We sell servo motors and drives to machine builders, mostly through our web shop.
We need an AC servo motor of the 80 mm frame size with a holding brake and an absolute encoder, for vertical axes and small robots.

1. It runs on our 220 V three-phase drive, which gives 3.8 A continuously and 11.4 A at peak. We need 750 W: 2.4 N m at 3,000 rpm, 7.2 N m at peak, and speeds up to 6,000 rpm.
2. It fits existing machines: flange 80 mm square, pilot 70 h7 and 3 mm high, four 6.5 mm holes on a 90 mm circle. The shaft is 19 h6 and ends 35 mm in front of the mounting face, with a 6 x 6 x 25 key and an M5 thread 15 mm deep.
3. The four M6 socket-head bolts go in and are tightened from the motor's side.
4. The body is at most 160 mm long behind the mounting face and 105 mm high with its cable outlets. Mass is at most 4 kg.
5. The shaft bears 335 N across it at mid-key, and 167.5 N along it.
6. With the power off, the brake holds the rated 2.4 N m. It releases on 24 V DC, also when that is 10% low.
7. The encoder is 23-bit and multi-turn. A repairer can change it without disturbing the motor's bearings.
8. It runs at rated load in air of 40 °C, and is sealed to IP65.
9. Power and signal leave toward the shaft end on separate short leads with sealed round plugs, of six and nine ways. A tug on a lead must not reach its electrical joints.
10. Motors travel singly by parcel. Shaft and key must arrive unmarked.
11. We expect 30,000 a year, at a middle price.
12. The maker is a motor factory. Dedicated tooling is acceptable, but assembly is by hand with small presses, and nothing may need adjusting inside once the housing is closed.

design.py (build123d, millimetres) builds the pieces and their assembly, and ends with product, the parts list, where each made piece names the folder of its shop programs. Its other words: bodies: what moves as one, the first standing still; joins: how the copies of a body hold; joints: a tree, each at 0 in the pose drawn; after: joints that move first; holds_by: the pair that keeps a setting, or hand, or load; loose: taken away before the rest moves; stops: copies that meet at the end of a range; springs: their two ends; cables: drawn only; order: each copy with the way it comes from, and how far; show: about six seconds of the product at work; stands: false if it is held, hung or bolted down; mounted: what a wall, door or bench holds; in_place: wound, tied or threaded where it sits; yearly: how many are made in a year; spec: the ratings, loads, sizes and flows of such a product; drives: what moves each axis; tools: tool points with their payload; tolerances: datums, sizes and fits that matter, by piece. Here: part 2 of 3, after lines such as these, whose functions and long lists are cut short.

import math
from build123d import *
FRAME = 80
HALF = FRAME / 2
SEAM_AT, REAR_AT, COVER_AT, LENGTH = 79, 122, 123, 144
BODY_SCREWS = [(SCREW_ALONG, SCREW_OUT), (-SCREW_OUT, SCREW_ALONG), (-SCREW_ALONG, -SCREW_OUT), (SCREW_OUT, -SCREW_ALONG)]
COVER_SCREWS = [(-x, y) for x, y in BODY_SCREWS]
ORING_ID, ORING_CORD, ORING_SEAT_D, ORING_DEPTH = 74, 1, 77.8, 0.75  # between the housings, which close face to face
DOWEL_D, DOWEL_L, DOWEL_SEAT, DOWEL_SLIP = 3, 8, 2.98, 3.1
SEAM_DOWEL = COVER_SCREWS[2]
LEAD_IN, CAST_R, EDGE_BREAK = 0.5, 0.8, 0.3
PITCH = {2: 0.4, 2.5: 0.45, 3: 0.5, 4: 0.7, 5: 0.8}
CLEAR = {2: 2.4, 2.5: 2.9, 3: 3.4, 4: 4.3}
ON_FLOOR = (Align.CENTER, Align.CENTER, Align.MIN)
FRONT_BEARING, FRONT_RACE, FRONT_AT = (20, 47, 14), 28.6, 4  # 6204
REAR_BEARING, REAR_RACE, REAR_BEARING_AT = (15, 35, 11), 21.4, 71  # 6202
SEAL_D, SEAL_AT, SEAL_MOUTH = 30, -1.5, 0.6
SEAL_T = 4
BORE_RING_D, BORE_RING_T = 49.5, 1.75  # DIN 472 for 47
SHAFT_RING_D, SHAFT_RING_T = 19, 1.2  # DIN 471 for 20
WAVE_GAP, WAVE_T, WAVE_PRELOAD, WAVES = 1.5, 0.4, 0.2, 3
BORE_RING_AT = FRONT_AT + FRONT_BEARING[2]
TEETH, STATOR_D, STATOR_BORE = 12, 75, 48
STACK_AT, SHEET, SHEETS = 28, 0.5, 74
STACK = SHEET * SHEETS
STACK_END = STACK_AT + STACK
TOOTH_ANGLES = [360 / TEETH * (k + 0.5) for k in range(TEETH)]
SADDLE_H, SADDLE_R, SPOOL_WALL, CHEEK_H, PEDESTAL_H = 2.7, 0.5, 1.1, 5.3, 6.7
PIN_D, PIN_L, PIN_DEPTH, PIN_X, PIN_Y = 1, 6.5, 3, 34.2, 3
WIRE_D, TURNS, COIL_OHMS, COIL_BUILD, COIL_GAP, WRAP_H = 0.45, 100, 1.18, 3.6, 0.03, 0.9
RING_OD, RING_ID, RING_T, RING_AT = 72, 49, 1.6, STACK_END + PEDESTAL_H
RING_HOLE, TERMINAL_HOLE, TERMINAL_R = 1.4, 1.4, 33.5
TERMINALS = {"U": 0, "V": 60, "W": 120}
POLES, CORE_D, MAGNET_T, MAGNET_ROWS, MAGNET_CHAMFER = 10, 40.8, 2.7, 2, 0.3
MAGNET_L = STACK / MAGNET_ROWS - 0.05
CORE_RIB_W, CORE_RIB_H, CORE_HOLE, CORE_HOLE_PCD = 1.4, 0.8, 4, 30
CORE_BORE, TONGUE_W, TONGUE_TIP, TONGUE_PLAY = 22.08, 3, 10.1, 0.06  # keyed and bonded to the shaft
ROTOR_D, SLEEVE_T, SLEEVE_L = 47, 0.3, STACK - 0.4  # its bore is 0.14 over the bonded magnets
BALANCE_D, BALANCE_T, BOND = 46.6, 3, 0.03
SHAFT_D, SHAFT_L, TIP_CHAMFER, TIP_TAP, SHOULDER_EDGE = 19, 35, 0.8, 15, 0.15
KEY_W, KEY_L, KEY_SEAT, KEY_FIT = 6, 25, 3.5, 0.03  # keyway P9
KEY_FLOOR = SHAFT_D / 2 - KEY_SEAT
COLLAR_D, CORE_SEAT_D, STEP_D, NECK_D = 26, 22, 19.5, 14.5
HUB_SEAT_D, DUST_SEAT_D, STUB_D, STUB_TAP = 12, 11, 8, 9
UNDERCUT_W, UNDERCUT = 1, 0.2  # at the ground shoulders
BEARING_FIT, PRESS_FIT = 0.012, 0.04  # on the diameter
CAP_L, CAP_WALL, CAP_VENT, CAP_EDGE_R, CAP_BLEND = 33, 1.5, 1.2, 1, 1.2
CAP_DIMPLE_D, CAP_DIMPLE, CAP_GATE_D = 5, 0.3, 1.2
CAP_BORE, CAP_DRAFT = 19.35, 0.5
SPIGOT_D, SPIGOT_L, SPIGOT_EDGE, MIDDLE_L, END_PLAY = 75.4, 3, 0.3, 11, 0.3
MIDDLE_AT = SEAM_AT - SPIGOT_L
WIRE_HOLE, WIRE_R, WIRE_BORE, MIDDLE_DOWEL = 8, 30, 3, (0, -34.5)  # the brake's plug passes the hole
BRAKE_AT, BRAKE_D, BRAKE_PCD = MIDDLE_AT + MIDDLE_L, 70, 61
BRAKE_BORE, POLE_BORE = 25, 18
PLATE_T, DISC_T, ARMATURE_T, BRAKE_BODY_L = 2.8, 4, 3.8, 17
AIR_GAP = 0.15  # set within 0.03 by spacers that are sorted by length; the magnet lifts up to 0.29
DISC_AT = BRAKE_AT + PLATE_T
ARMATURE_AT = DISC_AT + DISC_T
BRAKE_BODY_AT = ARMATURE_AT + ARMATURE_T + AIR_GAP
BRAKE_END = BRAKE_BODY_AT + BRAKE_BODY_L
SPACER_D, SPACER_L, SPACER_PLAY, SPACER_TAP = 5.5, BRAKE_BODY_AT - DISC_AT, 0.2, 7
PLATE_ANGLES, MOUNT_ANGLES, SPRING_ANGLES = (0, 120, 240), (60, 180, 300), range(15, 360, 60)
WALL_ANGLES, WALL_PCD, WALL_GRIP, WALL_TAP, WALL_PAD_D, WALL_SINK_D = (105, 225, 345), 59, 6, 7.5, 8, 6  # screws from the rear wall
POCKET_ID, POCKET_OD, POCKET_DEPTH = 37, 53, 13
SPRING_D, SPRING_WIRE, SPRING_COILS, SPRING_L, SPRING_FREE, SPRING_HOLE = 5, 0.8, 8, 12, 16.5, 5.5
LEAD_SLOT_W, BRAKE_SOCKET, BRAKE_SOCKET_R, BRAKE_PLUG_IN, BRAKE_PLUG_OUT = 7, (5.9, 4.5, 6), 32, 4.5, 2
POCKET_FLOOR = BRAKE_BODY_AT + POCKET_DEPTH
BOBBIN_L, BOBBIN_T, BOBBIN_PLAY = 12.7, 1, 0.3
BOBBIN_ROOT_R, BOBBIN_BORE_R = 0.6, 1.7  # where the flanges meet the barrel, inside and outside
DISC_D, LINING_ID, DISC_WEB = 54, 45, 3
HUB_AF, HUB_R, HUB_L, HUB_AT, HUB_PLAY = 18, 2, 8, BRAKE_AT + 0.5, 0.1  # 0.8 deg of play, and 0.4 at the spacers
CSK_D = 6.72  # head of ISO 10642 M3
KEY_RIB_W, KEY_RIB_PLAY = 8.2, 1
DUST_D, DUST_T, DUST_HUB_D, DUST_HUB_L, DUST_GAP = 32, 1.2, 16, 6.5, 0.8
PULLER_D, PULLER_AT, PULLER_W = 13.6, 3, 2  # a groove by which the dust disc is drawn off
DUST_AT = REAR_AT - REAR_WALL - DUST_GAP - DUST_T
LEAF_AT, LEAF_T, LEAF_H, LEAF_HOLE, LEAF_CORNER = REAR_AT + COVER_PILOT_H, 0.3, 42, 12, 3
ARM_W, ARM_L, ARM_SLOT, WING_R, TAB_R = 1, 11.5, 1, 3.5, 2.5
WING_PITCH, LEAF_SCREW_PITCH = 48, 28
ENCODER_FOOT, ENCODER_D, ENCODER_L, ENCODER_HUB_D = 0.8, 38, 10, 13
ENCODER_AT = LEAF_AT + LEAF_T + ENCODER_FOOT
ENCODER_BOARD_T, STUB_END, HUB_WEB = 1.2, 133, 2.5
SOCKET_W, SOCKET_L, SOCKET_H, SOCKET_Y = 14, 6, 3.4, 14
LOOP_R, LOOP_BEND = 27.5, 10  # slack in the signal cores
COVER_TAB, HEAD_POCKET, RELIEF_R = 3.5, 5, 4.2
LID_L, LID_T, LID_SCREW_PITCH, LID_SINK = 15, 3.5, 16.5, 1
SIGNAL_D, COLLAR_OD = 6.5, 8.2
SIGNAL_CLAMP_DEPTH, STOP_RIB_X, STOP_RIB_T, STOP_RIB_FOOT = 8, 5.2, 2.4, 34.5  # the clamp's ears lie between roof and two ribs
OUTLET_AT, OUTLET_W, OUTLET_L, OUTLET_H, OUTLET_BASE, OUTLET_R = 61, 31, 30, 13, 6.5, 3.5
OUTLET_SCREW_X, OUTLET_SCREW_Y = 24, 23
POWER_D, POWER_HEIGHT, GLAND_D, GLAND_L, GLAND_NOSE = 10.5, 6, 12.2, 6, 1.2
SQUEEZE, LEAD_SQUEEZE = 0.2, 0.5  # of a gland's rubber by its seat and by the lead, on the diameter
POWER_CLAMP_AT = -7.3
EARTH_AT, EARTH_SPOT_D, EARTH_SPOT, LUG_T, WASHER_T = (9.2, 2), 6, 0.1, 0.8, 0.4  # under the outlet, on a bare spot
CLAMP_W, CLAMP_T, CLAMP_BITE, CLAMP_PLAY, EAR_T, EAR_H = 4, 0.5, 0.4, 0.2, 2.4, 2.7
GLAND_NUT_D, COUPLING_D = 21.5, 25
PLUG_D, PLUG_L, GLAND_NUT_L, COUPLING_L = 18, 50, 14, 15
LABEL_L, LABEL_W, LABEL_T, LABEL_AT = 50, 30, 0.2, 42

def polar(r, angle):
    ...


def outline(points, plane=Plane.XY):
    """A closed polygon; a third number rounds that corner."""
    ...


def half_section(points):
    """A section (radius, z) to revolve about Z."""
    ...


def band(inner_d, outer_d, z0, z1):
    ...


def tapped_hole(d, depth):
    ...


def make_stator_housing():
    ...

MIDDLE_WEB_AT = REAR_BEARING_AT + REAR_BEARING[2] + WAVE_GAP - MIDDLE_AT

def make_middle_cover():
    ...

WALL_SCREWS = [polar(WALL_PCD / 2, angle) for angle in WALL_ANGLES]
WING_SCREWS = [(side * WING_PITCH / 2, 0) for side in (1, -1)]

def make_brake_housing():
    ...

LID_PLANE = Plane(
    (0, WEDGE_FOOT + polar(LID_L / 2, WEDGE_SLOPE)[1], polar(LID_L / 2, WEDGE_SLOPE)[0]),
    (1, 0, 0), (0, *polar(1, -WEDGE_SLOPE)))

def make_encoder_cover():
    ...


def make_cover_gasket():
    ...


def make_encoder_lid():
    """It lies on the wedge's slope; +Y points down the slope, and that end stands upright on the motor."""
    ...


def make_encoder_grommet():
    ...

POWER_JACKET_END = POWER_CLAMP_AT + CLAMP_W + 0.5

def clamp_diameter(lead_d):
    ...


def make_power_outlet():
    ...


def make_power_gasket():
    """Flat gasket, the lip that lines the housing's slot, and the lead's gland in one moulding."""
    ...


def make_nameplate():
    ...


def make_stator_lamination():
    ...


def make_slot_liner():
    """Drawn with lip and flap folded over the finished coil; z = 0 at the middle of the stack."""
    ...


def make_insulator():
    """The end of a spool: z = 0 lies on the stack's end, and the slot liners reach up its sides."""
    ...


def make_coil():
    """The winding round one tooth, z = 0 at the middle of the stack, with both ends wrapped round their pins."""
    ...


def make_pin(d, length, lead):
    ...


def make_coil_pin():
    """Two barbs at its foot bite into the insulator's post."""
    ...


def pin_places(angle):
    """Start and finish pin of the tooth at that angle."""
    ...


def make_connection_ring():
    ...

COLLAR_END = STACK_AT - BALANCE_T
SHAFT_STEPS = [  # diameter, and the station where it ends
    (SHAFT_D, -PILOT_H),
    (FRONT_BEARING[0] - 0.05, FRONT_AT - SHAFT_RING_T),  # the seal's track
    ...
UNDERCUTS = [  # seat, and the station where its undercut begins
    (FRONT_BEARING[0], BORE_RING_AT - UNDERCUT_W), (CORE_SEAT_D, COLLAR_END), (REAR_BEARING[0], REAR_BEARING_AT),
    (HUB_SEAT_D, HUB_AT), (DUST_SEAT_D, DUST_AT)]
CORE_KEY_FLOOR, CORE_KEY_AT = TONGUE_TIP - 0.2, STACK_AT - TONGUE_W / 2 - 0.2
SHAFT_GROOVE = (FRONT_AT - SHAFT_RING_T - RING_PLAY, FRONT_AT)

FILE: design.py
def shaft_profile(steps=SHAFT_STEPS):
    """(radius, station) from the tip to the stub. Steps have a lead-in; the first is a square shoulder for the hub of a pulley or coupling."""
    points = [(steps[0][0] / 2 - TIP_CHAMFER, -SHAFT_L), (steps[0][0] / 2, TIP_CHAMFER - SHAFT_L)]
    for (d, z), (next_d, _) in zip(steps, steps[1:] + [(0, 0)]):
        r, next_r = d / 2, next_d / 2
        lead = min(abs(next_r - r), SHOULDER_EDGE if d == SHAFT_D else 0.3 if COLLAR_D in (d, next_d) else LEAD_IN)
        if next_r > r:
            points += [(r, z), (next_r - lead, z), (next_r, z + lead)]
        else:
            points += [(r, z - lead), (r - lead, z), (next_r, z)]
    return [p for p, q in zip(points, points[1:]) if math.dist(p, q) > 1e-6]


def make_shaft():
    with BuildPart() as shaft:
        revolve(half_section([(0, -SHAFT_L), *shaft_profile(), (0, STUB_END)]), Axis.Z)
        revolve(band(SHAFT_RING_D, COLLAR_D, *SHAFT_GROOVE), Axis.Z, mode=Mode.SUBTRACT)
        for d, z in UNDERCUTS:
            revolve(band(d - 2 * UNDERCUT, d + 1, z, z + UNDERCUT_W), Axis.Z, mode=Mode.SUBTRACT)
        with BuildSketch(Plane((0, KEY_FLOOR, KEY_L - SHAFT_L), (0, 0, 1), (0, 1, 0))):
            SlotOverall(2 * KEY_L, KEY_W - KEY_FIT, align=(Align.MAX, Align.CENTER))
        extrude(amount=KEY_W, mode=Mode.SUBTRACT)
        with BuildSketch(Plane((0, CORE_KEY_FLOOR, CORE_KEY_AT), (0, 0, 1), (0, 1, 0))):
            SlotOverall(STACK + 15, TONGUE_W + TONGUE_PLAY, align=(Align.MIN, Align.CENTER))
        extrude(amount=TONGUE_W, mode=Mode.SUBTRACT)
        with Locations(Location((0, 0, -SHAFT_L), (180, 0, 0))):
            add(tapped_hole(5, TIP_TAP), mode=Mode.SUBTRACT)
        with Locations((0, 0, STUB_END)):
            add(tapped_hole(3, STUB_TAP), mode=Mode.SUBTRACT)
    return shaft.part


def make_key():
    """DIN 6885 form AB: square at the shaft's tip, round at the other end."""
    with BuildPart() as key:
        with BuildSketch(Plane((0, 0, 0), (0, 0, 1), (0, 1, 0))):
            SlotOverall(KEY_L, KEY_W, align=(Align.MIN, Align.CENTER))
            Rectangle(KEY_W, KEY_W, align=(Align.MIN, Align.CENTER))
        extrude(amount=KEY_W)
        chamfer(key.edges().group_by(Axis.Y)[-1], 0.3)
    return key.part


def core_outline():
    """Round, with a low rib between each two magnets."""
    with BuildSketch() as sketch:
        Circle(CORE_D / 2)
        with PolarLocations(CORE_D / 2, POLES):
            RectangleRounded(2 * CORE_RIB_H, CORE_RIB_W, 0.3)
    return sketch.sketch


def core_bore():
    """Its tongue lines up the sheets and takes their torque to the shaft's keyway."""
    with BuildSketch() as sketch:
        Circle(CORE_BORE / 2)
        with Locations((0, TONGUE_TIP)):
            RectangleRounded(TONGUE_W, TONGUE_W, 0.3, align=(Align.CENTER, Align.MIN), mode=Mode.SUBTRACT)
    return sketch.sketch


def make_rotor_lamination():
    with BuildPart() as lamination:
        extrude(core_outline(), amount=SHEET)
        extrude(core_bore(), amount=SHEET, mode=Mode.SUBTRACT)
        with PolarLocations(CORE_HOLE_PCD / 2, POLES, 180 / POLES):
            Hole(CORE_HOLE / 2)
    return lamination.part


def make_magnet():
    """As bought, and lifted off the core by its bond line; the chamfers lead the sleeve on."""
    arc = 360 / POLES - math.degrees((CORE_RIB_W + 0.15) / (CORE_D / 2))
    inner, outer = CORE_D / 2, CORE_D / 2 + MAGNET_T
    section = [(inner, 0), (outer - MAGNET_CHAMFER, 0), (outer, MAGNET_CHAMFER), (outer, MAGNET_L - MAGNET_CHAMFER),
               (outer - MAGNET_CHAMFER, MAGNET_L), (inner, MAGNET_L)]
    with BuildPart() as magnet:
        revolve(outline(section, Plane.XZ.rotated((0, 0, -arc / 2))), Axis.Z, arc)
    return magnet.part


def make_tube(inner_d, outer_d, length):
    with BuildPart() as tube:
        revolve(band(inner_d, outer_d, 0, length), Axis.Z)
    return tube.part


def make_magnet_sleeve():
    return make_tube(ROTOR_D - 2 * SLEEVE_T, ROTOR_D, SLEEVE_L)


def make_balance_ring():
    with BuildPart() as ring:
        Cylinder(BALANCE_D / 2, BALANCE_T, align=ON_FLOOR)
        Hole(CORE_SEAT_D / 2)
    return ring.part


def cap_body(wall):
    """A tapered cup with a bulge for the key: the outside, or (wall 0) the room within."""
    length = CAP_L - CAP_WALL + wall
    with BuildPart() as body:
        with BuildSketch():
            Circle(CAP_BORE / 2 + wall)
        extrude(amount=length, taper=CAP_DRAFT)
        with BuildSketch():
            Rectangle(KEY_W + 0.6 + 2 * wall, KEY_FLOOR + KEY_W + 0.4 + wall, align=(Align.CENTER, Align.MIN))
        extrude(amount=length, taper=CAP_DRAFT)
        if wall:
            fillet([e for e in body.edges() if abs(e.center().Z - length / 2) < 1 and e.center().Y > 0 and e.length > length - 1], CAP_BLEND)
        fillet(body.edges().group_by(Axis.Z)[-1], CAP_EDGE_R if wall else 0.4)
    return body.part


def make_shaft_cap():
    """Shipping cap over shaft and key; its taper grips the shaft's end, and a vent lets the air out."""
    with BuildPart() as cap:
        add(cap_body(CAP_WALL))
        add(cap_body(0), mode=Mode.SUBTRACT)
        with Locations((0, KEY_FLOOR + KEY_W - 1.2, CAP_L)):
            CounterSinkHole(CAP_VENT / 2, CAP_VENT - 0.2, CAP_WALL + 1, 90)
        # The dimple round the gate
        revolve(half_section([(CAP_GATE_D / 2, CAP_L), (CAP_GATE_D / 2 + 0.1, CAP_L - CAP_DIMPLE), (CAP_DIMPLE_D / 2, CAP_L)]),
                Axis.Z, mode=Mode.SUBTRACT)
    return cap.part


# Brake

def brake_places(angles, z=0):
    return [(*polar(BRAKE_PCD / 2, angle), z) for angle in angles]


def notched_disc(notches=()):
    """The brake's outline, with notches (angle, width, radius at which the notch's round end is centred); one passes the housing's rib."""
    with BuildSketch() as sketch:
        Circle(BRAKE_D / 2)
        for angle, width, radius in (*notches, (270, KEY_RIB_W + KEY_RIB_PLAY, -MIDDLE_DOWEL[1] - KEY_RIB_PLAY / 2)):
            SlotCenterPoint(polar(radius + 5, angle), polar(radius + 10, angle), width, mode=Mode.SUBTRACT)
    return sketch.sketch


WIRE_NOTCH = (90, WIRE_BORE + 2.5, WIRE_R + 1)
SPACER_ANGLES = (*PLATE_ANGLES, *MOUNT_ANGLES)


def armature_outline():
    """Six keyholes take the torque to the spacers, and keep those of the mounting screws captive."""
    with BuildSketch() as sketch:
        add(notched_disc([WIRE_NOTCH, *((angle, SPACER_D - 1.5, BRAKE_PCD / 2) for angle in SPACER_ANGLES)]))
        with Locations(brake_places(SPACER_ANGLES)):
            Circle((SPACER_D + SPACER_PLAY) / 2, mode=Mode.SUBTRACT)
    return sketch.sketch


def make_end_plate():
    with BuildPart() as plate:
        extrude(notched_disc([WIRE_NOTCH]), amount=PLATE_T)
        Hole(BRAKE_BORE / 2)
        with Locations(brake_places(MOUNT_ANGLES)):
            Hole(CLEAR[3] / 2)
        with Locations([Location(place, (180, 0, 0)) for place in brake_places(PLATE_ANGLES)]):
            CounterSinkHole(CLEAR[3] / 2, CSK_D / 2 + 0.1, counter_sink_angle=90)
    return plate.part


def make_armature():
    with BuildPart() as armature:
        extrude(armature_outline(), amount=ARMATURE_T)
        Hole(BRAKE_BORE / 2)
    return armature.part


def friction_disc_blank(stock):
    """With stock on both linings, which are faced to thickness, and in the square, which is broached."""
    step, inner = (DISC_T - DISC_WEB) / 2, LINING_ID / 2 + stock
    with BuildPart() as disc:
        revolve(half_section([
            (0, step), (LINING_ID / 2 - step, step), (inner, -stock), (DISC_D / 2, -stock), (DISC_D / 2 - 0.1, DISC_T + stock),
            (inner, DISC_T + stock), (LINING_ID / 2 - step, DISC_T - step), (0, DISC_T - step)]), Axis.Z)
        with BuildSketch():
            RectangleRounded(HUB_AF + HUB_PLAY - 2 * stock, HUB_AF + HUB_PLAY - 2 * stock, HUB_R)
        extrude(amount=DISC_T, mode=Mode.SUBTRACT)
    return disc.part


def make_friction_disc():
    return friction_disc_blank(0)


def hub_outline(inset=0):
    with BuildSketch() as sketch:
        RectangleRounded(HUB_AF - 2 * inset, HUB_AF - 2 * inset, HUB_R - inset)
    return sketch.sketch


def hub_blank(bore):
    """Square, with a lead-in for the friction disc at its rear end."""
    with BuildPart() as hub:
        extrude(hub_outline(), amount=HUB_L - LEAD_IN)
        extrude(hub_outline(0.2).moved(Pos(0, 0, HUB_L - LEAD_IN)), amount=LEAD_IN, taper=45)
        Hole(bore / 2)
    return hub.part


def make_brake_hub():
    with BuildPart() as hub:
        add(hub_blank(HUB_SEAT_D))
        Cone(HUB_SEAT_D / 2 + 0.3, HUB_SEAT_D / 2, 0.3, align=ON_FLOOR, mode=Mode.SUBTRACT)
    return hub.part


def make_brake_spacer():
    return make_tube(3.2, SPACER_D, SPACER_L)


def make_brake_spring():
    return make_tube(SPRING_D - 2 * SPRING_WIRE, SPRING_D, SPRING_L)


def coil_pocket_outline():
    """The ring that takes the coil, and the slot for its leads."""
    with BuildSketch() as sketch:
        Circle(POCKET_OD / 2)
        Rectangle(LEAD_SLOT_W, BRAKE_D, align=(Align.CENTER, Align.MIN))
        Circle(BRAKE_D / 2, mode=Mode.INTERSECT)
        Circle(POCKET_ID / 2, mode=Mode.SUBTRACT)
    return sketch.sketch


def make_brake_body():
    """The magnet's iron: z = 0 is its pole face."""
    def facing_front(angles):
        return [Location(place, (180, 0, 0)) for place in brake_places(angles)]

    with BuildPart() as body:
        extrude(notched_disc(), amount=BRAKE_BODY_L)
        Hole(POLE_BORE / 2)
        extrude(coil_pocket_outline(), amount=POCKET_DEPTH, mode=Mode.SUBTRACT)
        with Locations(facing_front(SPRING_ANGLES)):
            Hole(SPRING_HOLE / 2, SPRING_L - AIR_GAP)
        with Locations(facing_front(MOUNT_ANGLES)):
            Hole(CLEAR[3] / 2)
        with Locations(facing_front(PLATE_ANGLES)):
            add(tapped_hole(3, SPACER_TAP), mode=Mode.SUBTRACT)
        with Locations([(x, y, BRAKE_BODY_L) for x, y in WALL_SCREWS]):
            add(tapped_hole(3, WALL_TAP), mode=Mode.SUBTRACT)
    return body.part


BOBBIN_IN, BOBBIN_OUT = (POCKET_ID + BOBBIN_PLAY) / 2, (POCKET_OD - BOBBIN_PLAY) / 2


def make_brake_bobbin():
    root, draft = BOBBIN_IN + BOBBIN_T + 0.15, 0.15
    with BuildPart() as bobbin:
        revolve(half_section([
            (BOBBIN_IN + draft, 0, BOBBIN_BORE_R), (BOBBIN_OUT, 0), (BOBBIN_OUT, BOBBIN_T), (root, BOBBIN_T + draft, BOBBIN_ROOT_R),
            (root, BOBBIN_L - BOBBIN_T - draft, BOBBIN_ROOT_R), (BOBBIN_OUT, BOBBIN_L - BOBBIN_T), (BOBBIN_OUT, BOBBIN_L),
            (BOBBIN_IN, BOBBIN_L, BOBBIN_BORE_R)]), Axis.Z)
    return bobbin.part


def make_brake_coil():
    with BuildPart() as coil:
        revolve(band(2 * (BOBBIN_IN + BOBBIN_T + 0.15), 2 * BOBBIN_OUT - 0.4, BOBBIN_T + 0.15, BOBBIN_L - BOBBIN_T - 0.15), Axis.Z)
        fillet(coil.edges().filter_by(GeomType.CIRCLE).sort_by(SortBy.RADIUS)[:2], BOBBIN_ROOT_R)
    return coil.part


def make_brake_socket():
    """Two ways at 2 mm, potted into the slot beside the coil; z = 0 is its mouth."""
    w, h, length = BRAKE_SOCKET
    with BuildPart() as socket:
        Box(w, h, length, align=ON_FLOOR)
        Box(w - 1, h - 1, BRAKE_PLUG_IN, align=ON_FLOOR, mode=Mode.SUBTRACT)
    return socket.part


def make_brake_plug():
    w, h, _ = BRAKE_SOCKET
    with BuildPart() as plug:
        Box(w - 1 + PRESS_FIT, h - 1 + PRESS_FIT, BRAKE_PLUG_IN, align=ON_FLOOR)
        Box(w, h, BRAKE_PLUG_OUT, align=(Align.CENTER, Align.CENTER, Align.MAX))
    return plug.part


def make_dust_disc():
    """It turns inside the rear wall's baffle and throws lining dust back from the encoder."""
    bore, hub, rim = DUST_SEAT_D / 2, DUST_HUB_D / 2, DUST_D / 2
    with BuildPart() as disc:
        revolve(half_section([
            (bore + 0.3, 0), (rim - 0.3, 0), (rim, 0.3), (rim, DUST_T), (hub, DUST_T), (hub, DUST_HUB_L), (bore, DUST_HUB_L), (bore, 0.3)]), Axis.Z)
        revolve(band(PULLER_D, DUST_D, PULLER_AT, PULLER_AT + PULLER_W), Axis.Z, mode=Mode.SUBTRACT)
    return disc.part


# Encoder

LEAF_SCREWS = [(0, side * LEAF_SCREW_PITCH / 2) for side in (1, -1)]


def leaf_outline():
    with BuildSketch() as sketch:
        RectangleRounded(WING_PITCH + ARM_W, LEAF_H, LEAF_CORNER)
        with Locations(WING_SCREWS):
            Circle(WING_R)
        fillet([v for v in sketch.vertices() if abs(v.Y) < WING_R + 0.1 and abs(v.Y) > 1], 0.6)
    return sketch.sketch


def arm_slot(pad_r):
    """The slot beside two arms that run along X from a screw's pad at the origin."""
    reach, edge = pad_r + ARM_L, ARM_W / 2
    with BuildSketch() as sketch:
        with Locations((0, edge)):
            RectangleRounded(2 * reach, ARM_SLOT, 0.4, align=(Align.CENTER, Align.MIN))
        Circle(pad_r + ARM_SLOT)
        with Locations((0, edge)):
            Rectangle(2 * reach, 2 * reach, align=(Align.CENTER, Align.MAX), mode=Mode.SUBTRACT)
        Circle(pad_r, mode=Mode.SUBTRACT)
        fillet([v for v in sketch.vertices() if 1 < abs(v.X) < pad_r + 2 and v.Y < edge + ARM_SLOT + 0.01], 0.3)
    return sketch.sketch


def leaf_slots():
    wing, tab = arm_slot(WING_R), arm_slot(TAB_R)
    with BuildSketch() as sketch:
        with PolarLocations(WING_PITCH / 2, 2):
            add(wing, rotation=90)
        with Locations(LEAF_SCREWS), PolarLocations(0, 2):
            add(tab)
    return sketch.sketch


def make_encoder_spring():
    """Four arms join its frame to the housing, and four across them to the encoder: stiff against turning, soft every other way."""
    with BuildPart() as leaf:
        extrude(leaf_outline(), amount=LEAF_T)
        extrude(leaf_slots(), amount=LEAF_T, mode=Mode.SUBTRACT)
        Hole(LEAF_HOLE / 2)
        with Locations(WING_SCREWS):
            Hole(CLEAR[3] / 2)
        with Locations(LEAF_SCREWS):
            Hole(CLEAR[2] / 2)
    return leaf.part


def make_encoder_body():
    """It stands on two feet, clear of the leaf's arms."""
    with BuildPart() as body:
        revolve(band(ENCODER_HUB_D + 0.2, ENCODER_D, 0, ENCODER_L), Axis.Z)
        chamfer(body.edges().filter_by(GeomType.CIRCLE).sort_by(SortBy.RADIUS)[-2:], LEAD_IN)
        with Locations([Location((x, y, -ENCODER_FOOT), (180, 0, 0)) for x, y in LEAF_SCREWS]):
            Cylinder(TAB_R, ENCODER_FOOT, align=(Align.CENTER, Align.CENTER, Align.MAX))
            Hole(2 / 2, 5)
    return body.part


def make_encoder_board():
    with BuildPart() as board:
        revolve(band(ENCODER_HUB_D + 0.2, ENCODER_D - 1, 0, ENCODER_BOARD_T), Axis.Z)
        with BuildSketch(Plane.XY.offset(ENCODER_BOARD_T)):
            with PolarLocations(12.5, 3, 180, 270):
                Rectangle(6, 7)
        extrude(amount=1.2)
        with Locations((0, SOCKET_Y, ENCODER_BOARD_T)):
            Box(SOCKET_W, SOCKET_L, SOCKET_H, align=ON_FLOOR)
        with Locations((0, SOCKET_Y + 1, ENCODER_BOARD_T + SOCKET_H / 2)):
            Box(SOCKET_W - 1.6, SOCKET_L - 2, SOCKET_H - 1.2, mode=Mode.SUBTRACT)
    return board.part


def make_encoder_hub():
    seat = STUB_END - ENCODER_AT
    with BuildPart() as hub:
        revolve(half_section([
            (STUB_D / 2 + 0.3, 0), (ENCODER_HUB_D / 2, 0), (ENCODER_HUB_D / 2, seat + HUB_WEB), (CLEAR[3] / 2, seat + HUB_WEB),
            (CLEAR[3] / 2, seat), (STUB_D / 2, seat), (STUB_D / 2, 0.3)]), Axis.Z)
    return hub.part


def make_encoder_plug():
    """Nine ways at 1.25 mm; y = 0 is the socket's mouth."""
    with BuildPart() as plug:
        Box(SOCKET_W - 1.6 + PRESS_FIT, SOCKET_L - 2, SOCKET_H - 1.2 + PRESS_FIT / 2, align=(Align.CENTER, Align.MAX, Align.CENTER))
        Box(SOCKET_W - 0.5, 2, SOCKET_H - 0.6, align=(Align.CENTER, Align.MIN, Align.CENTER))
    return plug.part


# Bought parts

def make_cap_screw(d, length):
    head_d, key = {2.5: (4.5, 2), 3: (5.5, 2.5), 4: (7, 3)}[d]
    with BuildPart() as screw:
        revolve(half_section([
            (0, -length), (0.38 * d, -length), (d / 2, 0.12 * d - length), (d / 2, 0), (head_d / 2, 0), (head_d / 2, 0.9 * d),
            (0.45 * head_d, d), (0, d)]), Axis.Z)
        with BuildSketch(Plane.XY.offset(d)):
            RegularPolygon(key / 2, 6, major_radius=False)
        extrude(amount=-0.55 * d, mode=Mode.SUBTRACT)
    return screw.part


def make_pan_screw(d, length):
    head_d, head_h = {2: (4, 1.6), 2.5: (5, 2.1), 3: (5.6, 2.4)}[d]
    with BuildPart() as screw:
        revolve(half_section([
            (0, -length), (0.38 * d, -length), (d / 2, 0.12 * d - length), (d / 2, 0), (head_d / 2, 0),
            (head_d / 2, head_h, 0.55 * head_h), (0, head_h)]), Axis.Z)
        with BuildSketch(Plane.XY.offset(head_h)):
            with PolarLocations(0, 2, 0, 180):
                Rectangle(d, 0.22 * d)
        extrude(amount=-0.6 * head_h, mode=Mode.SUBTRACT)
    return screw.part


def make_countersunk_screw(length):
    with BuildPart() as screw:
        revolve(half_section([
            (0, -length), (1.2, -length), (1.5, 0.3 - length), (1.5, 1.5 - CSK_D / 2), (CSK_D / 2, 0), (0, 0)]), Axis.Z)
        with BuildSketch():
            RegularPolygon(1, 6, major_radius=False)
        extrude(amount=-1.3, mode=Mode.SUBTRACT)
    return screw.part


def ball_track(bearing):
    """Pitch radius and ball radius of a deep-groove bearing."""
    bore, d, _ = bearing
    return (bore + d) / 4, 0.15 * (d - bore)


def make_inner_ring(bearing, race):
    bore, _, width = bearing
    pitch, ball = ball_track(bearing)
    with BuildPart() as ring:
        revolve(half_section([(bore / 2, 0, 0.6), (race / 2, 0), (race / 2, width), (bore / 2, width, 0.6)]), Axis.Z)
        with Locations((0, 0, width / 2)):
            Torus(pitch, ball + 0.02, mode=Mode.SUBTRACT)
    return ring.part


def make_outer_ring(bearing, race):
    _, d, width = bearing
    pitch, ball = ball_track(bearing)
    land, lip = 2 * pitch - race / 2, race / 2 + 0.1
    with BuildPart() as ring:
        revolve(half_section([
            (lip, 0.3), (land + 1, 0.3), (land + 1, 0), (d / 2, 0, 0.6), (d / 2, width, 0.6), (land + 1, width), (land + 1, width - 0.3),
            (lip, width - 0.3), (lip, width - 1.5), (land, width - 1.5), (land, 1.5), (lip, 1.5)]), Axis.Z)
        with Locations((0, 0, width / 2)):
            Torus(pitch, ball)
    return ring.part


def make_bore_ring():
    with BuildPart() as ring:
        with BuildSketch():
            Circle(BORE_RING_D / 2)
            with Locations((0, 1)):
                Circle(BORE_RING_D / 2 - 3.4, mode=Mode.SUBTRACT)
            with PolarLocations(BORE_RING_D / 2 - 3.6, 2, 75, 60):
                Circle(2.9)
                Circle(1.25, mode=Mode.SUBTRACT)
            Polygon((0, 0), polar(HALF, 82), polar(HALF, 98), align=None, mode=Mode.SUBTRACT)
        extrude(amount=BORE_RING_T)
    return ring.part


def make_shaft_ring():
    with BuildPart() as ring:
        with BuildSketch():
            with Locations((0, -0.6)):
                Circle(SHAFT_RING_D / 2 + 2)
            with PolarLocations(SHAFT_RING_D / 2 + 2, 2, 76, 56):
                Circle(1.9)
                Circle(1, mode=Mode.SUBTRACT)
            Circle(SHAFT_RING_D / 2, mode=Mode.SUBTRACT)
            Polygon((0, 0), polar(HALF, 85), polar(HALF, 95), align=None, mode=Mode.SUBTRACT)
        extrude(amount=SHAFT_RING_T)
    return ring.part


def make_wave_spring():
    rise = WAVE_GAP + WAVE_PRELOAD - WAVE_T
    waves = [[(*polar(r, a), rise * (1 - math.cos(math.radians(WAVES * a))) / 2) for a in range(0, 360, 10)]
             for r in (REAR_BEARING[1] / 2 - 3, REAR_BEARING[1] / 2 - 0.3)]
    with BuildPart() as spring:
        underside = Face.make_surface_from_curves(*(Edge.make_spline([Vector(p) for p in wave], periodic=True) for wave in waves))
        add(Solid.extrude(underside, (0, 0, WAVE_T)))
    return spring.part


def make_shaft_seal():
    """Rubber-covered case, dust lip and sprung main lip, all a little tight."""
    lip, rim = FRONT_BEARING[0] / 2 - 0.15, SEAL_D / 2 + 0.1
    with BuildPart() as seal:
        revolve(half_section([
            (lip + 0.1, 0), (lip + 1.4, 0), (lip + 1.7, 0.4), (lip + 2.2, 0.4), (lip + 2.5, 0), (rim, 0, 0.4), (rim, SEAL_T - 0.5),
            (rim - 0.3, SEAL_T), (rim - 1.2, SEAL_T), (rim - 1.2, 1.4), (lip + 1.6, 1.4), (lip + 1.8, SEAL_T - 0.5),
            (lip + 0.8, SEAL_T - 0.5), (lip, SEAL_T - 1.3), (lip + 0.8, 1), (lip + 0.1, 0.5)]), Axis.Z)
    return seal.part


def make_o_ring():
    """As stretched by 2% onto the middle cover."""
    with BuildPart() as ring:
        Torus((SPIGOT_D + ORING_CORD) / 2, ORING_CORD / 2)
    return ring.part


def make_earth_lug():
    with BuildPart() as lug:
        with BuildSketch():
            Circle(2.8)
        extrude(amount=LUG_T)
        with BuildSketch(Plane.XY.offset(EARTH_SPOT)):
            Rectangle(9, 3, align=(Align.MIN, Align.CENTER))
        extrude(amount=LUG_T - EARTH_SPOT)
        Hole(1.6)
        with BuildSketch(Plane.YZ.offset(4.5)):
            with Locations((0, 1.7)):
                Circle(1.45)
                Circle(0.85, mode=Mode.SUBTRACT)
        extrude(amount=4.5)
    return lug.part


def make_lead_clamp(lead_d):
    """As crimped: the band sinks into the jacket, and the two pinched ears stand out along X."""
    r = clamp_diameter(lead_d) / 2
    with BuildPart() as clamp:
        with BuildSketch():
            Circle(r)
            RectangleRounded(2 * (r + EAR_H), EAR_T, 0.8)
            Circle(r - CLAMP_T, mode=Mode.SUBTRACT)
            RectangleRounded(2 * (r + EAR_H - CLAMP_T), EAR_T - 2 * CLAMP_T, 0.3, mode=Mode.SUBTRACT)
        extrude(amount=CLAMP_W)
    return clamp.part


def make_toothed_washer():
    """DIN 6797 A for M3, pressed flat."""
    with BuildPart() as washer:
        with BuildSketch():
            Circle(3)
            Circle(1.6, mode=Mode.SUBTRACT)
            with PolarLocations(3, 6):
                Rectangle(1.4, 0.9, mode=Mode.SUBTRACT)
        extrude(amount=WASHER_T)
    return washer.part


def make_wire_grommet():
    """Slit, so that it goes round the cores after their plug has passed; z = 0 is its head, which the brake's end plate traps."""
    r, length = (WIRE_HOLE + SQUEEZE) / 2, MIDDLE_L - MIDDLE_WEB_AT
    with BuildPart() as grommet:
        revolve(half_section([(WIRE_BORE / 2, 0), (r + LEAD_IN - SQUEEZE / 2, 0), (r, SQUEEZE / 2 - LEAD_IN), (r, 0.3 - length),
                              (r - 0.3, -length), (WIRE_BORE / 2, -length)]), Axis.Z)
    return grommet.part


def make_plug_body(ways, lead_d):
    """Shell and keyed insert with its pins; z = 0 is the lead's end of the plug."""
    with BuildPart() as body:
        revolve(half_section([
            (lead_d / 2, 3), (PLUG_D / 2 - 1, 3), (PLUG_D / 2 - 1, GLAND_NUT_L), (PLUG_D / 2 + 0.5, GLAND_NUT_L),
            (PLUG_D / 2 + 0.5, PLUG_L - COUPLING_L - 2), (PLUG_D / 2, PLUG_L - COUPLING_L - 2), (PLUG_D / 2, PLUG_L),
            (PLUG_D / 2 - 1.5, PLUG_L), (PLUG_D / 2 - 1.5, PLUG_L - 9), (0, PLUG_L - 9), (0, PLUG_L / 2),
            (lead_d / 2, PLUG_L / 2)]), Axis.Z)
        with BuildSketch(Plane.XY.offset(PLUG_L - 9)):
            with PolarLocations(4.8, ways - 1):
                Circle(0.7)
            Circle(0.7)
            with Locations((0, PLUG_D / 2 - 1.6)):
                Rectangle(2, 1.6)
        extrude(amount=7)
    return body.part


def make_gland_nut(lead_d):
    r = GLAND_NUT_D / 2
    with BuildPart() as nut:
        with BuildSketch():
            RegularPolygon(r, 8)
        extrude(amount=GLAND_NUT_L)
        revolve(half_section([
            (lead_d / 2 + 0.2, 0, 0.6), (r - 2.5, 0, 1.5), (r + 0.1, 4.5), (r + 0.1, GLAND_NUT_L), (PLUG_D / 2 - 1, GLAND_NUT_L),
            (PLUG_D / 2 - 1, 3), (lead_d / 2 + 0.2, 3)]), Axis.Z, mode=Mode.INTERSECT)
    return nut.part


def make_coupling_nut():
    r = COUPLING_D / 2
    with BuildPart() as nut:
        with BuildSketch():
            RegularPolygon(r, 8)
        extrude(amount=COUPLING_L)
        revolve(half_section([
            (PLUG_D / 2, 0), (r - 1.5, 0), (r - 0.2, 1.2), (r - 0.2, COUPLING_L), (PLUG_D / 2 + 1, COUPLING_L), (PLUG_D / 2 + 1, 3),
            (PLUG_D / 2, 3)]), Axis.Z, mode=Mode.INTERSECT)
    return nut.part


# Places. The motor lies on its side, the shaft toward -y

MOTOR = Plane((0, 0, HALF), (-1, 0, 0), (0, 1, 0)).location
FLIP = Location((0, 0, 0), (180, 0, 0))


def station(z, angle=0, at=(0, 0)):
    return MOTOR * Location((*at, z), (0, 0, angle))


OUTLET = Location((0, OUTLET_AT, FRAME))
LID = station(COVER_AT) * LID_PLANE.location
PLUG_MOUTH = (0, SOCKET_Y + SOCKET_L / 2, ENCODER_AT + ENCODER_L + ENCODER_BOARD_T + SOCKET_H / 2)
BRAKE_MOUTH = POCKET_FLOOR - BRAKE_SOCKET[2]
EARTH = OUTLET * Location((*EARTH_AT, -EARTH_SPOT), (0, 0, 180))
SIGNAL_JACKET_END = -SIGNAL_CLAMP_DEPTH - CLAMP_W - 0.5

POWER_LEAD = [
    ((-1, 13, 92), (0, -10, 3)), ((-1, -16, 101), (1, -9, 3)), ((9, -43, 107), (6, -8, 0)), ((34, -59, 100), (8, -2, -5)),
    ((57, -62, 80), (6, 0, -8)), ((79, -58, 58), (16, 3, -9))]
SIGNAL_LEAD = [
    ((-1, 106, 97), (0, -10, 1)), ((3, 72, 97), (1, -10, 0)), ((7, 41, 96), (1, -10, -1)), ((10, 11, 93), (2, -10, -2)),
    ((23, -14, 83), (6, -6, -5)), ((45, -27, 67), (8, -2, -5)), ((71, -26, 52), (8, 3, -4)), ((93, -8, 41), (7, 7, -3)),
    ((116, 7, 29), (8, 4, -4)), ((138, 17, 20), (18, 9, -3))]
POWER_PLUG, SIGNAL_PLUG = (Plane(lead[-1][0], z_dir=lead[-1][1]).location for lead in (POWER_LEAD, SIGNAL_LEAD))


def point(place, *xyz):
    return [round(v, 2) for v in (place * Pos(*xyz)).position]


def heading(place, *xyz):
    return [round(v, 3) for v in ((place * Pos(*xyz)).position - place.position).normalized()]


def cable(d, colour, way):
    return {"d": d, "finish": f"{colour} rubber", "through": [["frame", list(at), list(toward)] for at, toward in way]}


def core(d, colour, points):
    """A wire inside the motor, through points (x, y, station)."""
    path = [Vector(point(MOTOR, *p)) for p in points]
    legs = [(b - a).normalized() for a, b in zip(path, path[1:])]
    return cable(d, colour, [(p, (a + b).normalized()) for p, a, b in zip(path, legs[:1] + legs, legs + legs[-1:])])

def down_the_slot(x):
    """From the end of the power lead's jacket, through the housing's slot and the notch of the connection ring."""
    return [(x, HALF + POWER_HEIGHT, OUTLET_AT + POWER_JACKET_END), (x, 45.9, 63), (x, 44.3, 67.5), (x, 40.8, 70.6), (x, 37.3, 72.3),
            (x, 34.9, 74.3)]


def earth_core():
    """It loops through the far side pocket into the lug, and is the last core that a pull would reach."""
    (x, y), mouth = EARTH_AT, EARTH_AT[0] - 9
    way = [(-2, POWER_JACKET_END, 7.8), (-3, 0, 7.8), (-5.2, y, 6.6), (-8.5, y + 1.2, 5.8), (-10.4, y + 0.8, 3.8), (-8.5, y + 0.2, 2),
           (-4, y, 1.9), (mouth, y, 1.6), (mouth + 3, y, 1.6)]
    return [(-x, HALF + z, OUTLET_AT + y) for x, y, z in way]


def service_loop():
    """The signal cores go once round the encoder, so that the cover can be lifted off before they are unplugged."""
    (_, y, z), (_, mouth, level) = LID_PLANE.offset(SIGNAL_JACKET_END).origin + Vector(0, 0, COVER_AT), PLUG_MOUTH
    turn = [(*polar(LOOP_R, 40 - 32 * k), z - 1 + (level - z) * max(k - 4, 0) / 4) for k in range(8)]
    last_bend = [(polar(LOOP_BEND, a)[0] - LOOP_BEND, polar(LOOP_BEND, a)[1] + mouth + 2, level - a / 150) for a in (150, 120, 90, 60, 30, 5, 0)]
    return [(0, y, z), (0.9, y - 2.2, z + 1), (4, 28.4, z + 1.3), (9, 26, z + 0.8), (14.5, 23.2, z), *turn, *last_bend]


def terminal(phase):
    return (*polar(TERMINAL_R, TERMINALS[phase]), RING_AT + RING_T)


def copies(name, count):
    return [f"{name}-{k + 1}" for k in range(count)]


def made(name, material, finish, **more):
    return {name: {"folder": name.lower().replace(" ", "_"), "material": material, "finish": finish, **more}}


def bought(name, what, **more):
    return {name: {"bought": what, **more}}


def put(*names, way=None, travel=None):
    return {"put": list(names), "from": list(way), "travel": travel} if way else {"put": list(names)}


REAR, FRONT, ABOVE = (0, 1, 0), (0, -1, 0), (0, 0, 1)
LAMINATIONS = [[f"Stator lamination-{k * SHEETS + i + 1}" for i in range(SHEETS)] for k in range(TEETH)]
INSULATORS = [(f"Insulator-{2 * k + 1}", f"Insulator-{2 * k + 2}") for k in range(TEETH)]
LINERS = [(f"Slot liner-{2 * k + 1}", f"Slot liner-{2 * k + 2}") for k in range(TEETH)]
PINS = [(f"Coil pin-{2 * k + 1}", f"Coil pin-{2 * k + 2}") for k in range(TEETH)]
COILS, CORE, MAGNETS = copies("Coil", TEETH), copies("Rotor lamination", SHEETS), copies("Magnet", POLES * MAGNET_ROWS)
ENCODER = "absolute optical encoder 38 mm, 23 bit, multi-turn, 5 V 0.5 W, RS-485"
POWER_PLUG_NAME, SIGNAL_PLUG_NAME = (
    f"round cable plug {COUPLING_D} x {PLUG_L}, {rating}, IP68" for rating in ("6 ways, 500 V 15 A", "9 ways, 500 V 5 A"))
BLUE, BRAKE_CORES = "#4f7cc4 plastic", ((1, "brown"), (-1, "yellow"))

if __name__ == "__main__":
    stator_lamination, insulator, slot_liner, coil = make_stator_lamination(), make_insulator(), make_slot_liner(), make_coil()
    rotor_lamination, magnet, balance_ring = make_rotor_lamination(), make_magnet(), make_balance_ring()
    coil_pin, dowel = make_coil_pin(), make_pin(DOWEL_D, DOWEL_L, 0.3)
    spacer, spring, coupling_nut = make_brake_spacer(), make_brake_spring(), make_coupling_nut()
    assembly = Compound(children=[
        station(0) * make_stator_housing(),  # Stator housing-1
        station(MIDDLE_AT) * make_middle_cover(),  # Middle cover-1
        station(SEAM_AT) * make_brake_housing(),  # Brake housing-1
        station(REAR_AT - 0.1) * make_cover_gasket(),  # Cover gasket-1
        station(COVER_AT) * make_encoder_cover(),  # Encoder cover-1
        *[station(REAR_AT, at=p) * make_cap_screw(4, 55) for p in BODY_SCREWS],  # Body screw
        *[station(COVER_AT + COVER_TAB, at=p) * make_cap_screw(3, 12) for p in COVER_SCREWS],  # Cover screw
        station(SEAM_AT - DOWEL_L / 2, at=SEAM_DOWEL) * dowel,  # Dowel-1
        station(BRAKE_AT - DOWEL_L / 2, at=MIDDLE_DOWEL) * dowel,  # Dowel-2
        station(SEAM_AT + ORING_DEPTH / 2) * make_o_ring(),  # O-ring-1
        Plane((HALF, LABEL_AT, HALF), (0, 1, 0), (1, 0, 0)).location * make_nameplate(),  # Nameplate-1

        *[station(STACK_AT + i * SHEET, a) * stator_lamination for a in TOOTH_ANGLES for i in range(SHEETS)],  # Stator lamination
        *[place * insulator for a in TOOTH_ANGLES for place in (station(STACK_AT, a) * FLIP, station(STACK_END, a))],  # Insulator
        *[station(STACK_AT + STACK / 2, a) * side * slot_liner for a in TOOTH_ANGLES for side in (Location(), FLIP)],  # Slot liner
        *[station(STACK_AT + STACK / 2, a) * coil for a in TOOTH_ANGLES],  # Coil
        *[station(STACK_END + CHEEK_H - PIN_DEPTH, at=p) * coil_pin for a in TOOTH_ANGLES for p in pin_places(a)],  # Coil pin
        station(RING_AT) * make_connection_ring(),  # Connection ring-1
        EARTH * make_earth_lug(),  # Earth lug-1
        EARTH * Pos(0, 0, LUG_T) * make_toothed_washer(),  # Earth lock washer-1
        EARTH * Pos(0, 0, LUG_T + WASHER_T) * make_pan_screw(3, 4),  # Earth screw-1
        station(BRAKE_AT, at=(0, WIRE_R)) * make_wire_grommet(),  # Wire grommet-1

        station(0) * make_shaft(),  # Shaft-1
        station(-SHAFT_L, at=(0, KEY_FLOOR)) * make_key(),  # Key-1
        station(CAP_L - CAP_WALL - SHAFT_L, 180) * FLIP * make_shaft_cap(),  # Shaft cap-1
        *[station(STACK_AT + i * SHEET) * rotor_lamination for i in range(SHEETS)],  # Rotor lamination
        *[station(z, 360 / POLES * (k + 0.5)) * Pos(BOND, 0, 0) * magnet for z in (STACK_AT, STACK_END - MAGNET_L) for k in range(POLES)],  # Magnet
        station(STACK_AT + (STACK - SLEEVE_L) / 2) * make_magnet_sleeve(),  # Magnet sleeve-1
        *[station(z) * balance_ring for z in (COLLAR_END, STACK_END)],  # Balance ring

        station(FRONT_AT) * make_outer_ring(FRONT_BEARING, FRONT_RACE),  # Front bearing outer ring-1
        station(FRONT_AT) * make_inner_ring(FRONT_BEARING, FRONT_RACE),  # Front bearing inner ring-1
        station(REAR_BEARING_AT) * make_outer_ring(REAR_BEARING, REAR_RACE),  # Rear bearing outer ring-1
        station(REAR_BEARING_AT) * make_inner_ring(REAR_BEARING, REAR_RACE),  # Rear bearing inner ring-1
        station(BORE_RING_AT) * make_bore_ring(),  # Bore circlip-1
        station(FRONT_AT - SHAFT_RING_T) * make_shaft_ring(),  # Shaft circlip-1
        station(REAR_BEARING_AT + REAR_BEARING[2] - WAVE_PRELOAD / 2) * make_wave_spring(),  # Wave spring-1
        station(SEAL_AT) * make_shaft_seal(),  # Shaft seal-1

        station(HUB_AT) * make_brake_hub(),  # Brake hub-1
        station(BRAKE_AT) * make_end_plate(),  # Brake end plate-1
        station(DISC_AT) * make_friction_disc(),  # Friction disc-1
        station(ARMATURE_AT) * make_armature(),  # Armature-1
        station(BRAKE_BODY_AT) * make_brake_body(),  # Brake body-1
        station(POCKET_FLOOR - BOBBIN_L) * make_brake_bobbin(),  # Brake bobbin-1
        station(POCKET_FLOOR - BOBBIN_L) * make_brake_coil(),  # Brake coil-1
        *[MOTOR * Pos(p) * spring for p in brake_places(SPRING_ANGLES, ARMATURE_AT + ARMATURE_T)],  # Brake spring
        *[MOTOR * Pos(p) * spacer for p in brake_places(SPACER_ANGLES, DISC_AT)],  # Brake spacer
        *[MOTOR * Pos(p) * FLIP * make_countersunk_screw(16) for p in brake_places(PLATE_ANGLES, BRAKE_AT + 0.1)],  # End plate screw
        *[MOTOR * Pos(p) * make_cap_screw(3, 35) for p in brake_places(MOUNT_ANGLES, BRAKE_END)],  # Brake screw
        *[station(BRAKE_END + WALL_GRIP, at=p) * make_cap_screw(3, 12) for p in WALL_SCREWS],  # Rear wall screw
        station(BRAKE_MOUTH, at=(0, BRAKE_SOCKET_R)) * make_brake_socket(),  # Brake socket-1
        station(BRAKE_MOUTH, at=(0, BRAKE_SOCKET_R)) * make_brake_plug(),  # Brake plug-1
        station(DUST_AT) * make_dust_disc(),  # Dust disc-1

        station(LEAF_AT) * make_encoder_spring(),  # Encoder spring-1
        station(ENCODER_AT) * make_encoder_body(),  # Encoder body-1
        station(ENCODER_AT + ENCODER_L) * make_encoder_board(),  # Encoder board-1
        station(ENCODER_AT) * make_encoder_hub(),  # Encoder hub-1
        MOTOR * Pos(PLUG_MOUTH) * make_encoder_plug(),  # Encoder board plug-1
        station(STUB_END + HUB_WEB) * make_cap_screw(3, 10),  # Hub screw-1
        *[station(LEAF_AT, at=p) * FLIP * make_pan_screw(2, 4) for p in LEAF_SCREWS],  # Spring screw
        *[station(LEAF_AT + LEAF_T, at=p) * make_pan_screw(3, 6) for p in WING_SCREWS],  # Wing screw

        LID * Pos(0, 0, -SIGNAL_CLAMP_DEPTH - CLAMP_W) * make_lead_clamp(SIGNAL_D),  # Signal lead clamp-1
        LID * Pos(0, 0, -0.1) * make_encoder_grommet(),  # Encoder grommet-1
        LID * make_encoder_lid(),  # Encoder outlet lid-1
        *[LID * Pos(side * LID_SCREW_PITCH / 2, 0, LID_T - LID_SINK) * make_cap_screw(2.5, 6) for side in (1, -1)],  # Lid screw
        OUTLET * make_power_gasket(),  # Power gasket-1
        OUTLET * Location((0, POWER_CLAMP_AT, POWER_HEIGHT), (-90, 0, 0)) * make_lead_clamp(POWER_D),  # Power lead clamp-1
        OUTLET * make_power_outlet(),  # Power outlet-1
        *[OUTLET * p * Pos(0, 0, OUTLET_BASE) * make_cap_screw(3, 10) for p in GridLocations(OUTLET_SCREW_X, OUTLET_SCREW_Y, 2, 2)],  # Outlet screw

        POWER_PLUG * make_plug_body(6, POWER_D),  # Power plug-1
        POWER_PLUG * make_gland_nut(POWER_D),  # Power plug gland nut-1
        POWER_PLUG * Pos(0, 0, PLUG_L - COUPLING_L - 2) * coupling_nut,  # Power plug coupling nut-1
        SIGNAL_PLUG * make_plug_body(9, SIGNAL_D),  # Signal plug-1
        SIGNAL_PLUG * make_gland_nut(SIGNAL_D),  # Signal plug gland nut-1
        SIGNAL_PLUG * Pos(0, 0, PLUG_L - COUPLING_L - 2) * coupling_nut,  # Signal plug coupling nut-1
    ])

product = {
    "name": "AC servo motor, 80 mm frame, 750 W, with brake and absolute encoder",
    "yearly": 30000,
    "pieces": {
        **made("Stator housing", "aluminium A380", "black paint"),
        **made("Middle cover", "aluminium A380", "aluminium"),
        **made("Brake housing", "aluminium A380", "black paint"),
        **made("Encoder cover", "aluminium A380", "black paint"),
        **made("Cover gasket", "rubber FKM", "black rubber"),
        **made("Power outlet", "aluminium A380", "black paint"),
        **made("Power gasket", "rubber FKM", "black rubber"),
        **made("Encoder outlet lid", "PA6-GF30", "black plastic"),
        **made("Encoder grommet", "rubber FKM", "black rubber"),
        **made("Nameplate", "PET", "light grey plastic"),  # printed with the ratings and a hot-surface warning
        **made("Stator lamination", "electrical steel M400-50A", "steel"),
        **made("Insulator", "PPS-GF40", "white plastic"),  # for class F; flame-retardant by itself
        **made("Slot liner", "PET", "#e8dfc8 plastic"),  # polyester film faced with aramid paper, class F
        **made("Connection ring", "FR4", "green plastic"),
        **made("Shaft", "steel C45", "steel"),
        **made("Rotor lamination", "electrical steel M400-50A", "steel"),
        **made("Magnet sleeve", "stainless steel 304", "stainless steel"),
        **made("Balance ring", "brass C260", "brass"),
        **made("Shaft cap", "LDPE", "#dfe6ee plastic", flexible=True),  # milky and translucent
        **made("Brake hub", "sintered steel", "steel"),
        **made("Brake end plate", "steel DC01", "zinc steel"),
        **made("Friction disc", "bakelite", "#5a4632 plastic"),  # a phenolic brake lining with a static friction of 0.35 or more
        **made("Armature", "steel DC01", "zinc steel"),
        **made("Brake body", "sintered steel", "blackened steel"),  # soft magnetic iron without carbon
        **made("Brake bobbin", "PA6-GF30", "white plastic"),
        **made("Brake spring", "spring steel", "steel"),
        **made("Brake spacer", "stainless steel 303", "stainless steel"),
        **made("Dust disc", "aluminium 6061-T6", "aluminium"),
        **made("Encoder spring", "stainless spring steel 301", "stainless steel"),
        **bought("Coil", f"enamelled copper wire {WIRE_D} mm, grade 2, class F, {TURNS} turns, {COIL_OHMS} ohm", material="copper", finish="copper", grams=15.6),
        **bought("Brake coil", "enamelled copper wire 0.236 mm, 900 turns, 51 ohm, 24 V 11 W", material="copper", finish="copper", grams=51),
        **bought("Coil pin", f"barbed terminal pin {PIN_D} x {PIN_L}, tinned brass", material="brass", finish="tin", grams=0.04),
        **bought("Magnet", f"NdFeB arc magnet N42SH, R{CORE_D / 2 + MAGNET_T:g} x R{CORE_D / 2:g} x {MAGNET_L:g}, nickel plated",
                 material="steel", finish="nickel", grams=4.5),
        **bought("Key", "parallel key DIN 6885 C 6 x 6 x 25", material="steel", finish="steel", grams=7),
        **bought("Front bearing outer ring", "BEARING 6204"),  # both bearings with polyurea grease rated to 150 C
        **bought("Front bearing inner ring", "BEARING 6204"),
        **bought("Rear bearing outer ring", "BEARING 6202"),
        **bought("Rear bearing inner ring", "BEARING 6202"),
        **bought("Bore circlip", "retaining clip for bores DIN 472 47 x 1.75", material="spring steel", finish="blackened steel", grams=7, flexible=True),
        **bought("Shaft circlip", "retaining clip for shafts DIN 471 20 x 1.2", material="spring steel", finish="blackened steel", grams=1.3, flexible=True),
        **bought("Wave spring", "bearing preload wave washer 34.4 x 29 x 0.4, free height 3", material="spring steel", finish="blackened steel", grams=0.9, flexible=True),
        **bought("Shaft seal", "rotary shaft lip seal TC 20 x 30 x 4, FKM", material="rubber FKM", finish="black rubber", grams=3),
        **bought("O-ring", f"ORING {ORING_ID}x{ORING_CORD}", material="rubber FKM", finish="black rubber", grams=0.35),
        **bought("Encoder body", ENCODER, material="aluminium", finish="aluminium", grams=26, threads=[
            {"male": False, "d": 2, "pitch": PITCH[2], "from": [x, y, -ENCODER_FOOT], "to": [x, y, 5 - ENCODER_FOOT]} for x, y in LEAF_SCREWS]),
        **bought("Encoder board", ENCODER, material="FR4", finish="green plastic", grams=5),
        **bought("Encoder hub", ENCODER, material="steel", finish="stainless steel", grams=9),
        **bought("Encoder board plug", "keyed wire-to-board plug, 9 ways, 1.25 mm", material="PA6", finish="white plastic", grams=0.3),
        **bought("Brake socket", "keyed socket, 2 ways, 2 mm, 2 A, 125 C", material="PA6", finish="white plastic", grams=0.15),
        **bought("Brake plug", "keyed crimp plug, 2 ways, 2 mm, 2 A, 125 C", material="PA6", finish="white plastic", grams=0.15),
        **bought("Earth lug", "crimp ring terminal M3, 0.75 mm2", material="copper", finish="tin", grams=0.4),
        **bought("Earth lock washer", "toothed lock washer DIN 6797 A 3.2", material="spring steel", finish="zinc steel", grams=0.05),
        **bought("Wire grommet", f"slit silicone grommet for a hole of {WIRE_HOLE} mm, bore {WIRE_BORE}", material="silicone", finish="black rubber", grams=0.2),
        **bought("Power lead clamp", "two-ear clamp 9 to 11 mm, band 4 x 0.5", material="stainless steel 304", finish="stainless steel", grams=0.7),
        **bought("Signal lead clamp", "two-ear clamp 5 to 7 mm, band 4 x 0.5", material="stainless steel 304", finish="stainless steel", grams=0.5),
        **bought("Power plug", POWER_PLUG_NAME, material="PA6", finish="black plastic", grams=18),
        **bought("Power plug gland nut", POWER_PLUG_NAME, material="PA6", finish=BLUE, grams=2),
        **bought("Power plug coupling nut", POWER_PLUG_NAME, material="PA6", finish=BLUE, grams=3),
        **bought("Signal plug", SIGNAL_PLUG_NAME, material="PA6", finish="black plastic", grams=18),
        **bought("Signal plug gland nut", SIGNAL_PLUG_NAME, material="PA6", finish=BLUE, grams=2),
        **bought("Signal plug coupling nut", SIGNAL_PLUG_NAME, material="PA6", finish=BLUE, grams=3),
        **bought("Dowel", f"ISO2338 {DOWEL_D}x{DOWEL_L}"),
        **bought("Body screw", "ISO4762 M4x55", finish="blackened steel"),
        **bought("Cover screw", "ISO4762 M3x12", finish="blackened steel"),
        **bought("Outlet screw", "ISO4762 M3x10", finish="blackened steel"),
        **bought("Lid screw", "ISO4762 M2.5x6", finish="blackened steel"),
        **bought("Brake screw", "ISO4762 M3x35"),
        **bought("Rear wall screw", "ISO4762 M3x12"),
        **bought("End plate screw", "ISO10642 M3x16"),
        **bought("Hub screw", "ISO4762 M3x10"),
        **bought("Spring screw", "ISO7045 M2x4"),
        **bought("Wing screw", "ISO7045 M3x6"),
        **bought("Earth screw", "ISO7045 M3x4"),
    },
    "bodies": {
        "frame": ["Stator housing-1"],
        # The friction disc turns with the hub, and also floats along it by the air gap
        "rotor": ["Shaft-1", "Key-1", *CORE, *MAGNETS, "Magnet sleeve-1", "Balance ring-1", "Balance ring-2",
                  "Front bearing inner ring-1", "Rear bearing inner ring-1", "Shaft circlip-1", "Brake hub-1", "Friction disc-1",
                  "Dust disc-1", "Encoder hub-1", "Hub screw-1"],
        "armature": ["Armature-1"],
        "cap": ["Shaft cap-1"],
    },
    "joins": [
        # The sheets of stator and rotor carry a bonding varnish, and are baked into packs
        *[[a, b, "glue"] for stack in (*LAMINATIONS, CORE) for a, b in zip(stack, stack[1:])],
        *[[sheet, "Stator housing-1", "glue"] for stack in LAMINATIONS for sheet in (stack[SHEETS // 3], stack[2 * SHEETS // 3])],
        # Insulators and slot liners are trapped by the coil and then stuck by the impregnating varnish
        *[[insulator, stack[end], "glue"] for pair, stack in zip(INSULATORS, LAMINATIONS) for insulator, end in zip(pair, (0, -1))],
        *[[liner, insulator, "glue"] for liners, pair in zip(LINERS, INSULATORS) for liner in liners for insulator in pair],
        *[[coil, insulator, "tie"] for coil, pair in zip(COILS, INSULATORS) for insulator in pair],
        *[[pin, pair[1], "press"] for pins, pair in zip(PINS, INSULATORS) for pin in pins],
        *[[pin, other, "solder"] for pins, coil in zip(PINS, COILS) for pin in pins for other in (coil, "Connection ring-1")],
        *[[copy, "Shaft-1", "press"] for copy in (
            "Balance ring-1", "Balance ring-2", "Front bearing inner ring-1", "Rear bearing inner ring-1", "Brake hub-1", "Dust disc-1")],
        # The rotor's pack is keyed, bonded with retaining compound, and shut in by the two pressed rings
        *[[sheet, "Shaft-1", "glue"] for sheet in CORE],
        # The magnets are bonded to the core's sheets, whose ribs take their torque; the same adhesive wets sleeve and rings
        *[[magnet, other, "glue"] for k, magnet in enumerate(MAGNETS) for other in (f"Balance ring-{k // POLES + 1}", "Magnet sleeve-1")],
        ["Key-1", "Shaft-1", "press"],  # tight on its two flanks only
        ["Shaft seal-1", "Stator housing-1", "press"],
        ["Dowel-1", "Stator housing-1", "press"],
        ["Dowel-2", "Middle cover-1", "press"],
        ["Wire grommet-1", "Middle cover-1", "press"],
        ["Brake coil-1", "Brake bobbin-1", "tie"],
        ["Brake bobbin-1", "Brake body-1", "glue"],
        ["Brake socket-1", "Brake body-1", "glue"],
        # Both plugs are held by their contacts and a friction latch
        ["Brake plug-1", "Brake socket-1", "press"],
        ["Encoder board plug-1", "Encoder board-1", "press"],
        # Thread-locking compound that a hand tool undoes; it also seals the outlet's four threads, which go through the wall
        *[[screw, nut, "glue"] for name, count, nut in (
            ("Hub screw", 1, "Shaft-1"), ("Spring screw", 2, "Encoder body-1"), ("Wing screw", 2, "Brake housing-1"),
            ("End plate screw", 3, "Brake body-1"), ("Brake screw", 3, "Middle cover-1"), ("Rear wall screw", 3, "Brake body-1"),
            ("Body screw", 4, "Stator housing-1"), ("Cover screw", 4, "Brake housing-1"), ("Lid screw", 2, "Encoder cover-1"),
            ("Outlet screw", 4, "Stator housing-1"))
          for screw in copies(name, count)],
        ["Nameplate-1", "Stator housing-1", "glue"],
    ],
    "joints": [
        {"name": "shaft", "type": "hinge", "on": "frame", "moves": "rotor", "at": [0, 0, HALF], "axis": FRONT,
         "after": {"brake release": AIR_GAP}},
        # At 120 C and 21.6 V the brake coil pulls 400 N across the new gap and 240 N across 0.25 mm, against 190 N of the springs
        {"name": "brake release", "type": "slide", "on": "frame", "moves": "armature", "at": [0, ARMATURE_AT, HALF], "axis": REAR,
         "range": [0, AIR_GAP]},
        {"name": "shipping cap", "type": "slide", "on": "rotor", "moves": "cap", "at": [0, -SHAFT_L, HALF], "axis": FRONT,
         "range": [0, 40], "loose": True, "holds_by": ["Shaft cap-1", "Shaft-1"]},
    ],
    "stops": [
        {"joint": "brake release", "at": 0, "between": ["Armature-1", "Friction disc-1"]},
        {"joint": "brake release", "at": AIR_GAP, "between": ["Armature-1", "Brake body-1"]},
    ],
    # Six springs of 31.7 N on two linings at a radius of 24.8 hold 3.3 N m with a friction of 0.35, and the rated 2.4 N m down to 0.26
    "springs": [
        {"copy": copy, "from": ["armature", point(MOTOR, x, y, z)], "to": ["frame", point(MOTOR, x, y, z + SPRING_L)]}
        for copy, (x, y, z) in zip(copies("Brake spring", 6), brake_places(SPRING_ANGLES, ARMATURE_AT + ARMATURE_T))],
    "drives": [
        {"joint": "shaft", "by": ["Coil-1", "Magnet-1"], "rated": 2.4, "peak": 7.2, "speed": 6000 * 6, "brake": True},
    ],
    "tools": [{"on": "Shaft-1", "at": [0, KEY_L / 2 - SHAFT_L, HALF], "payload_kg": 34}],
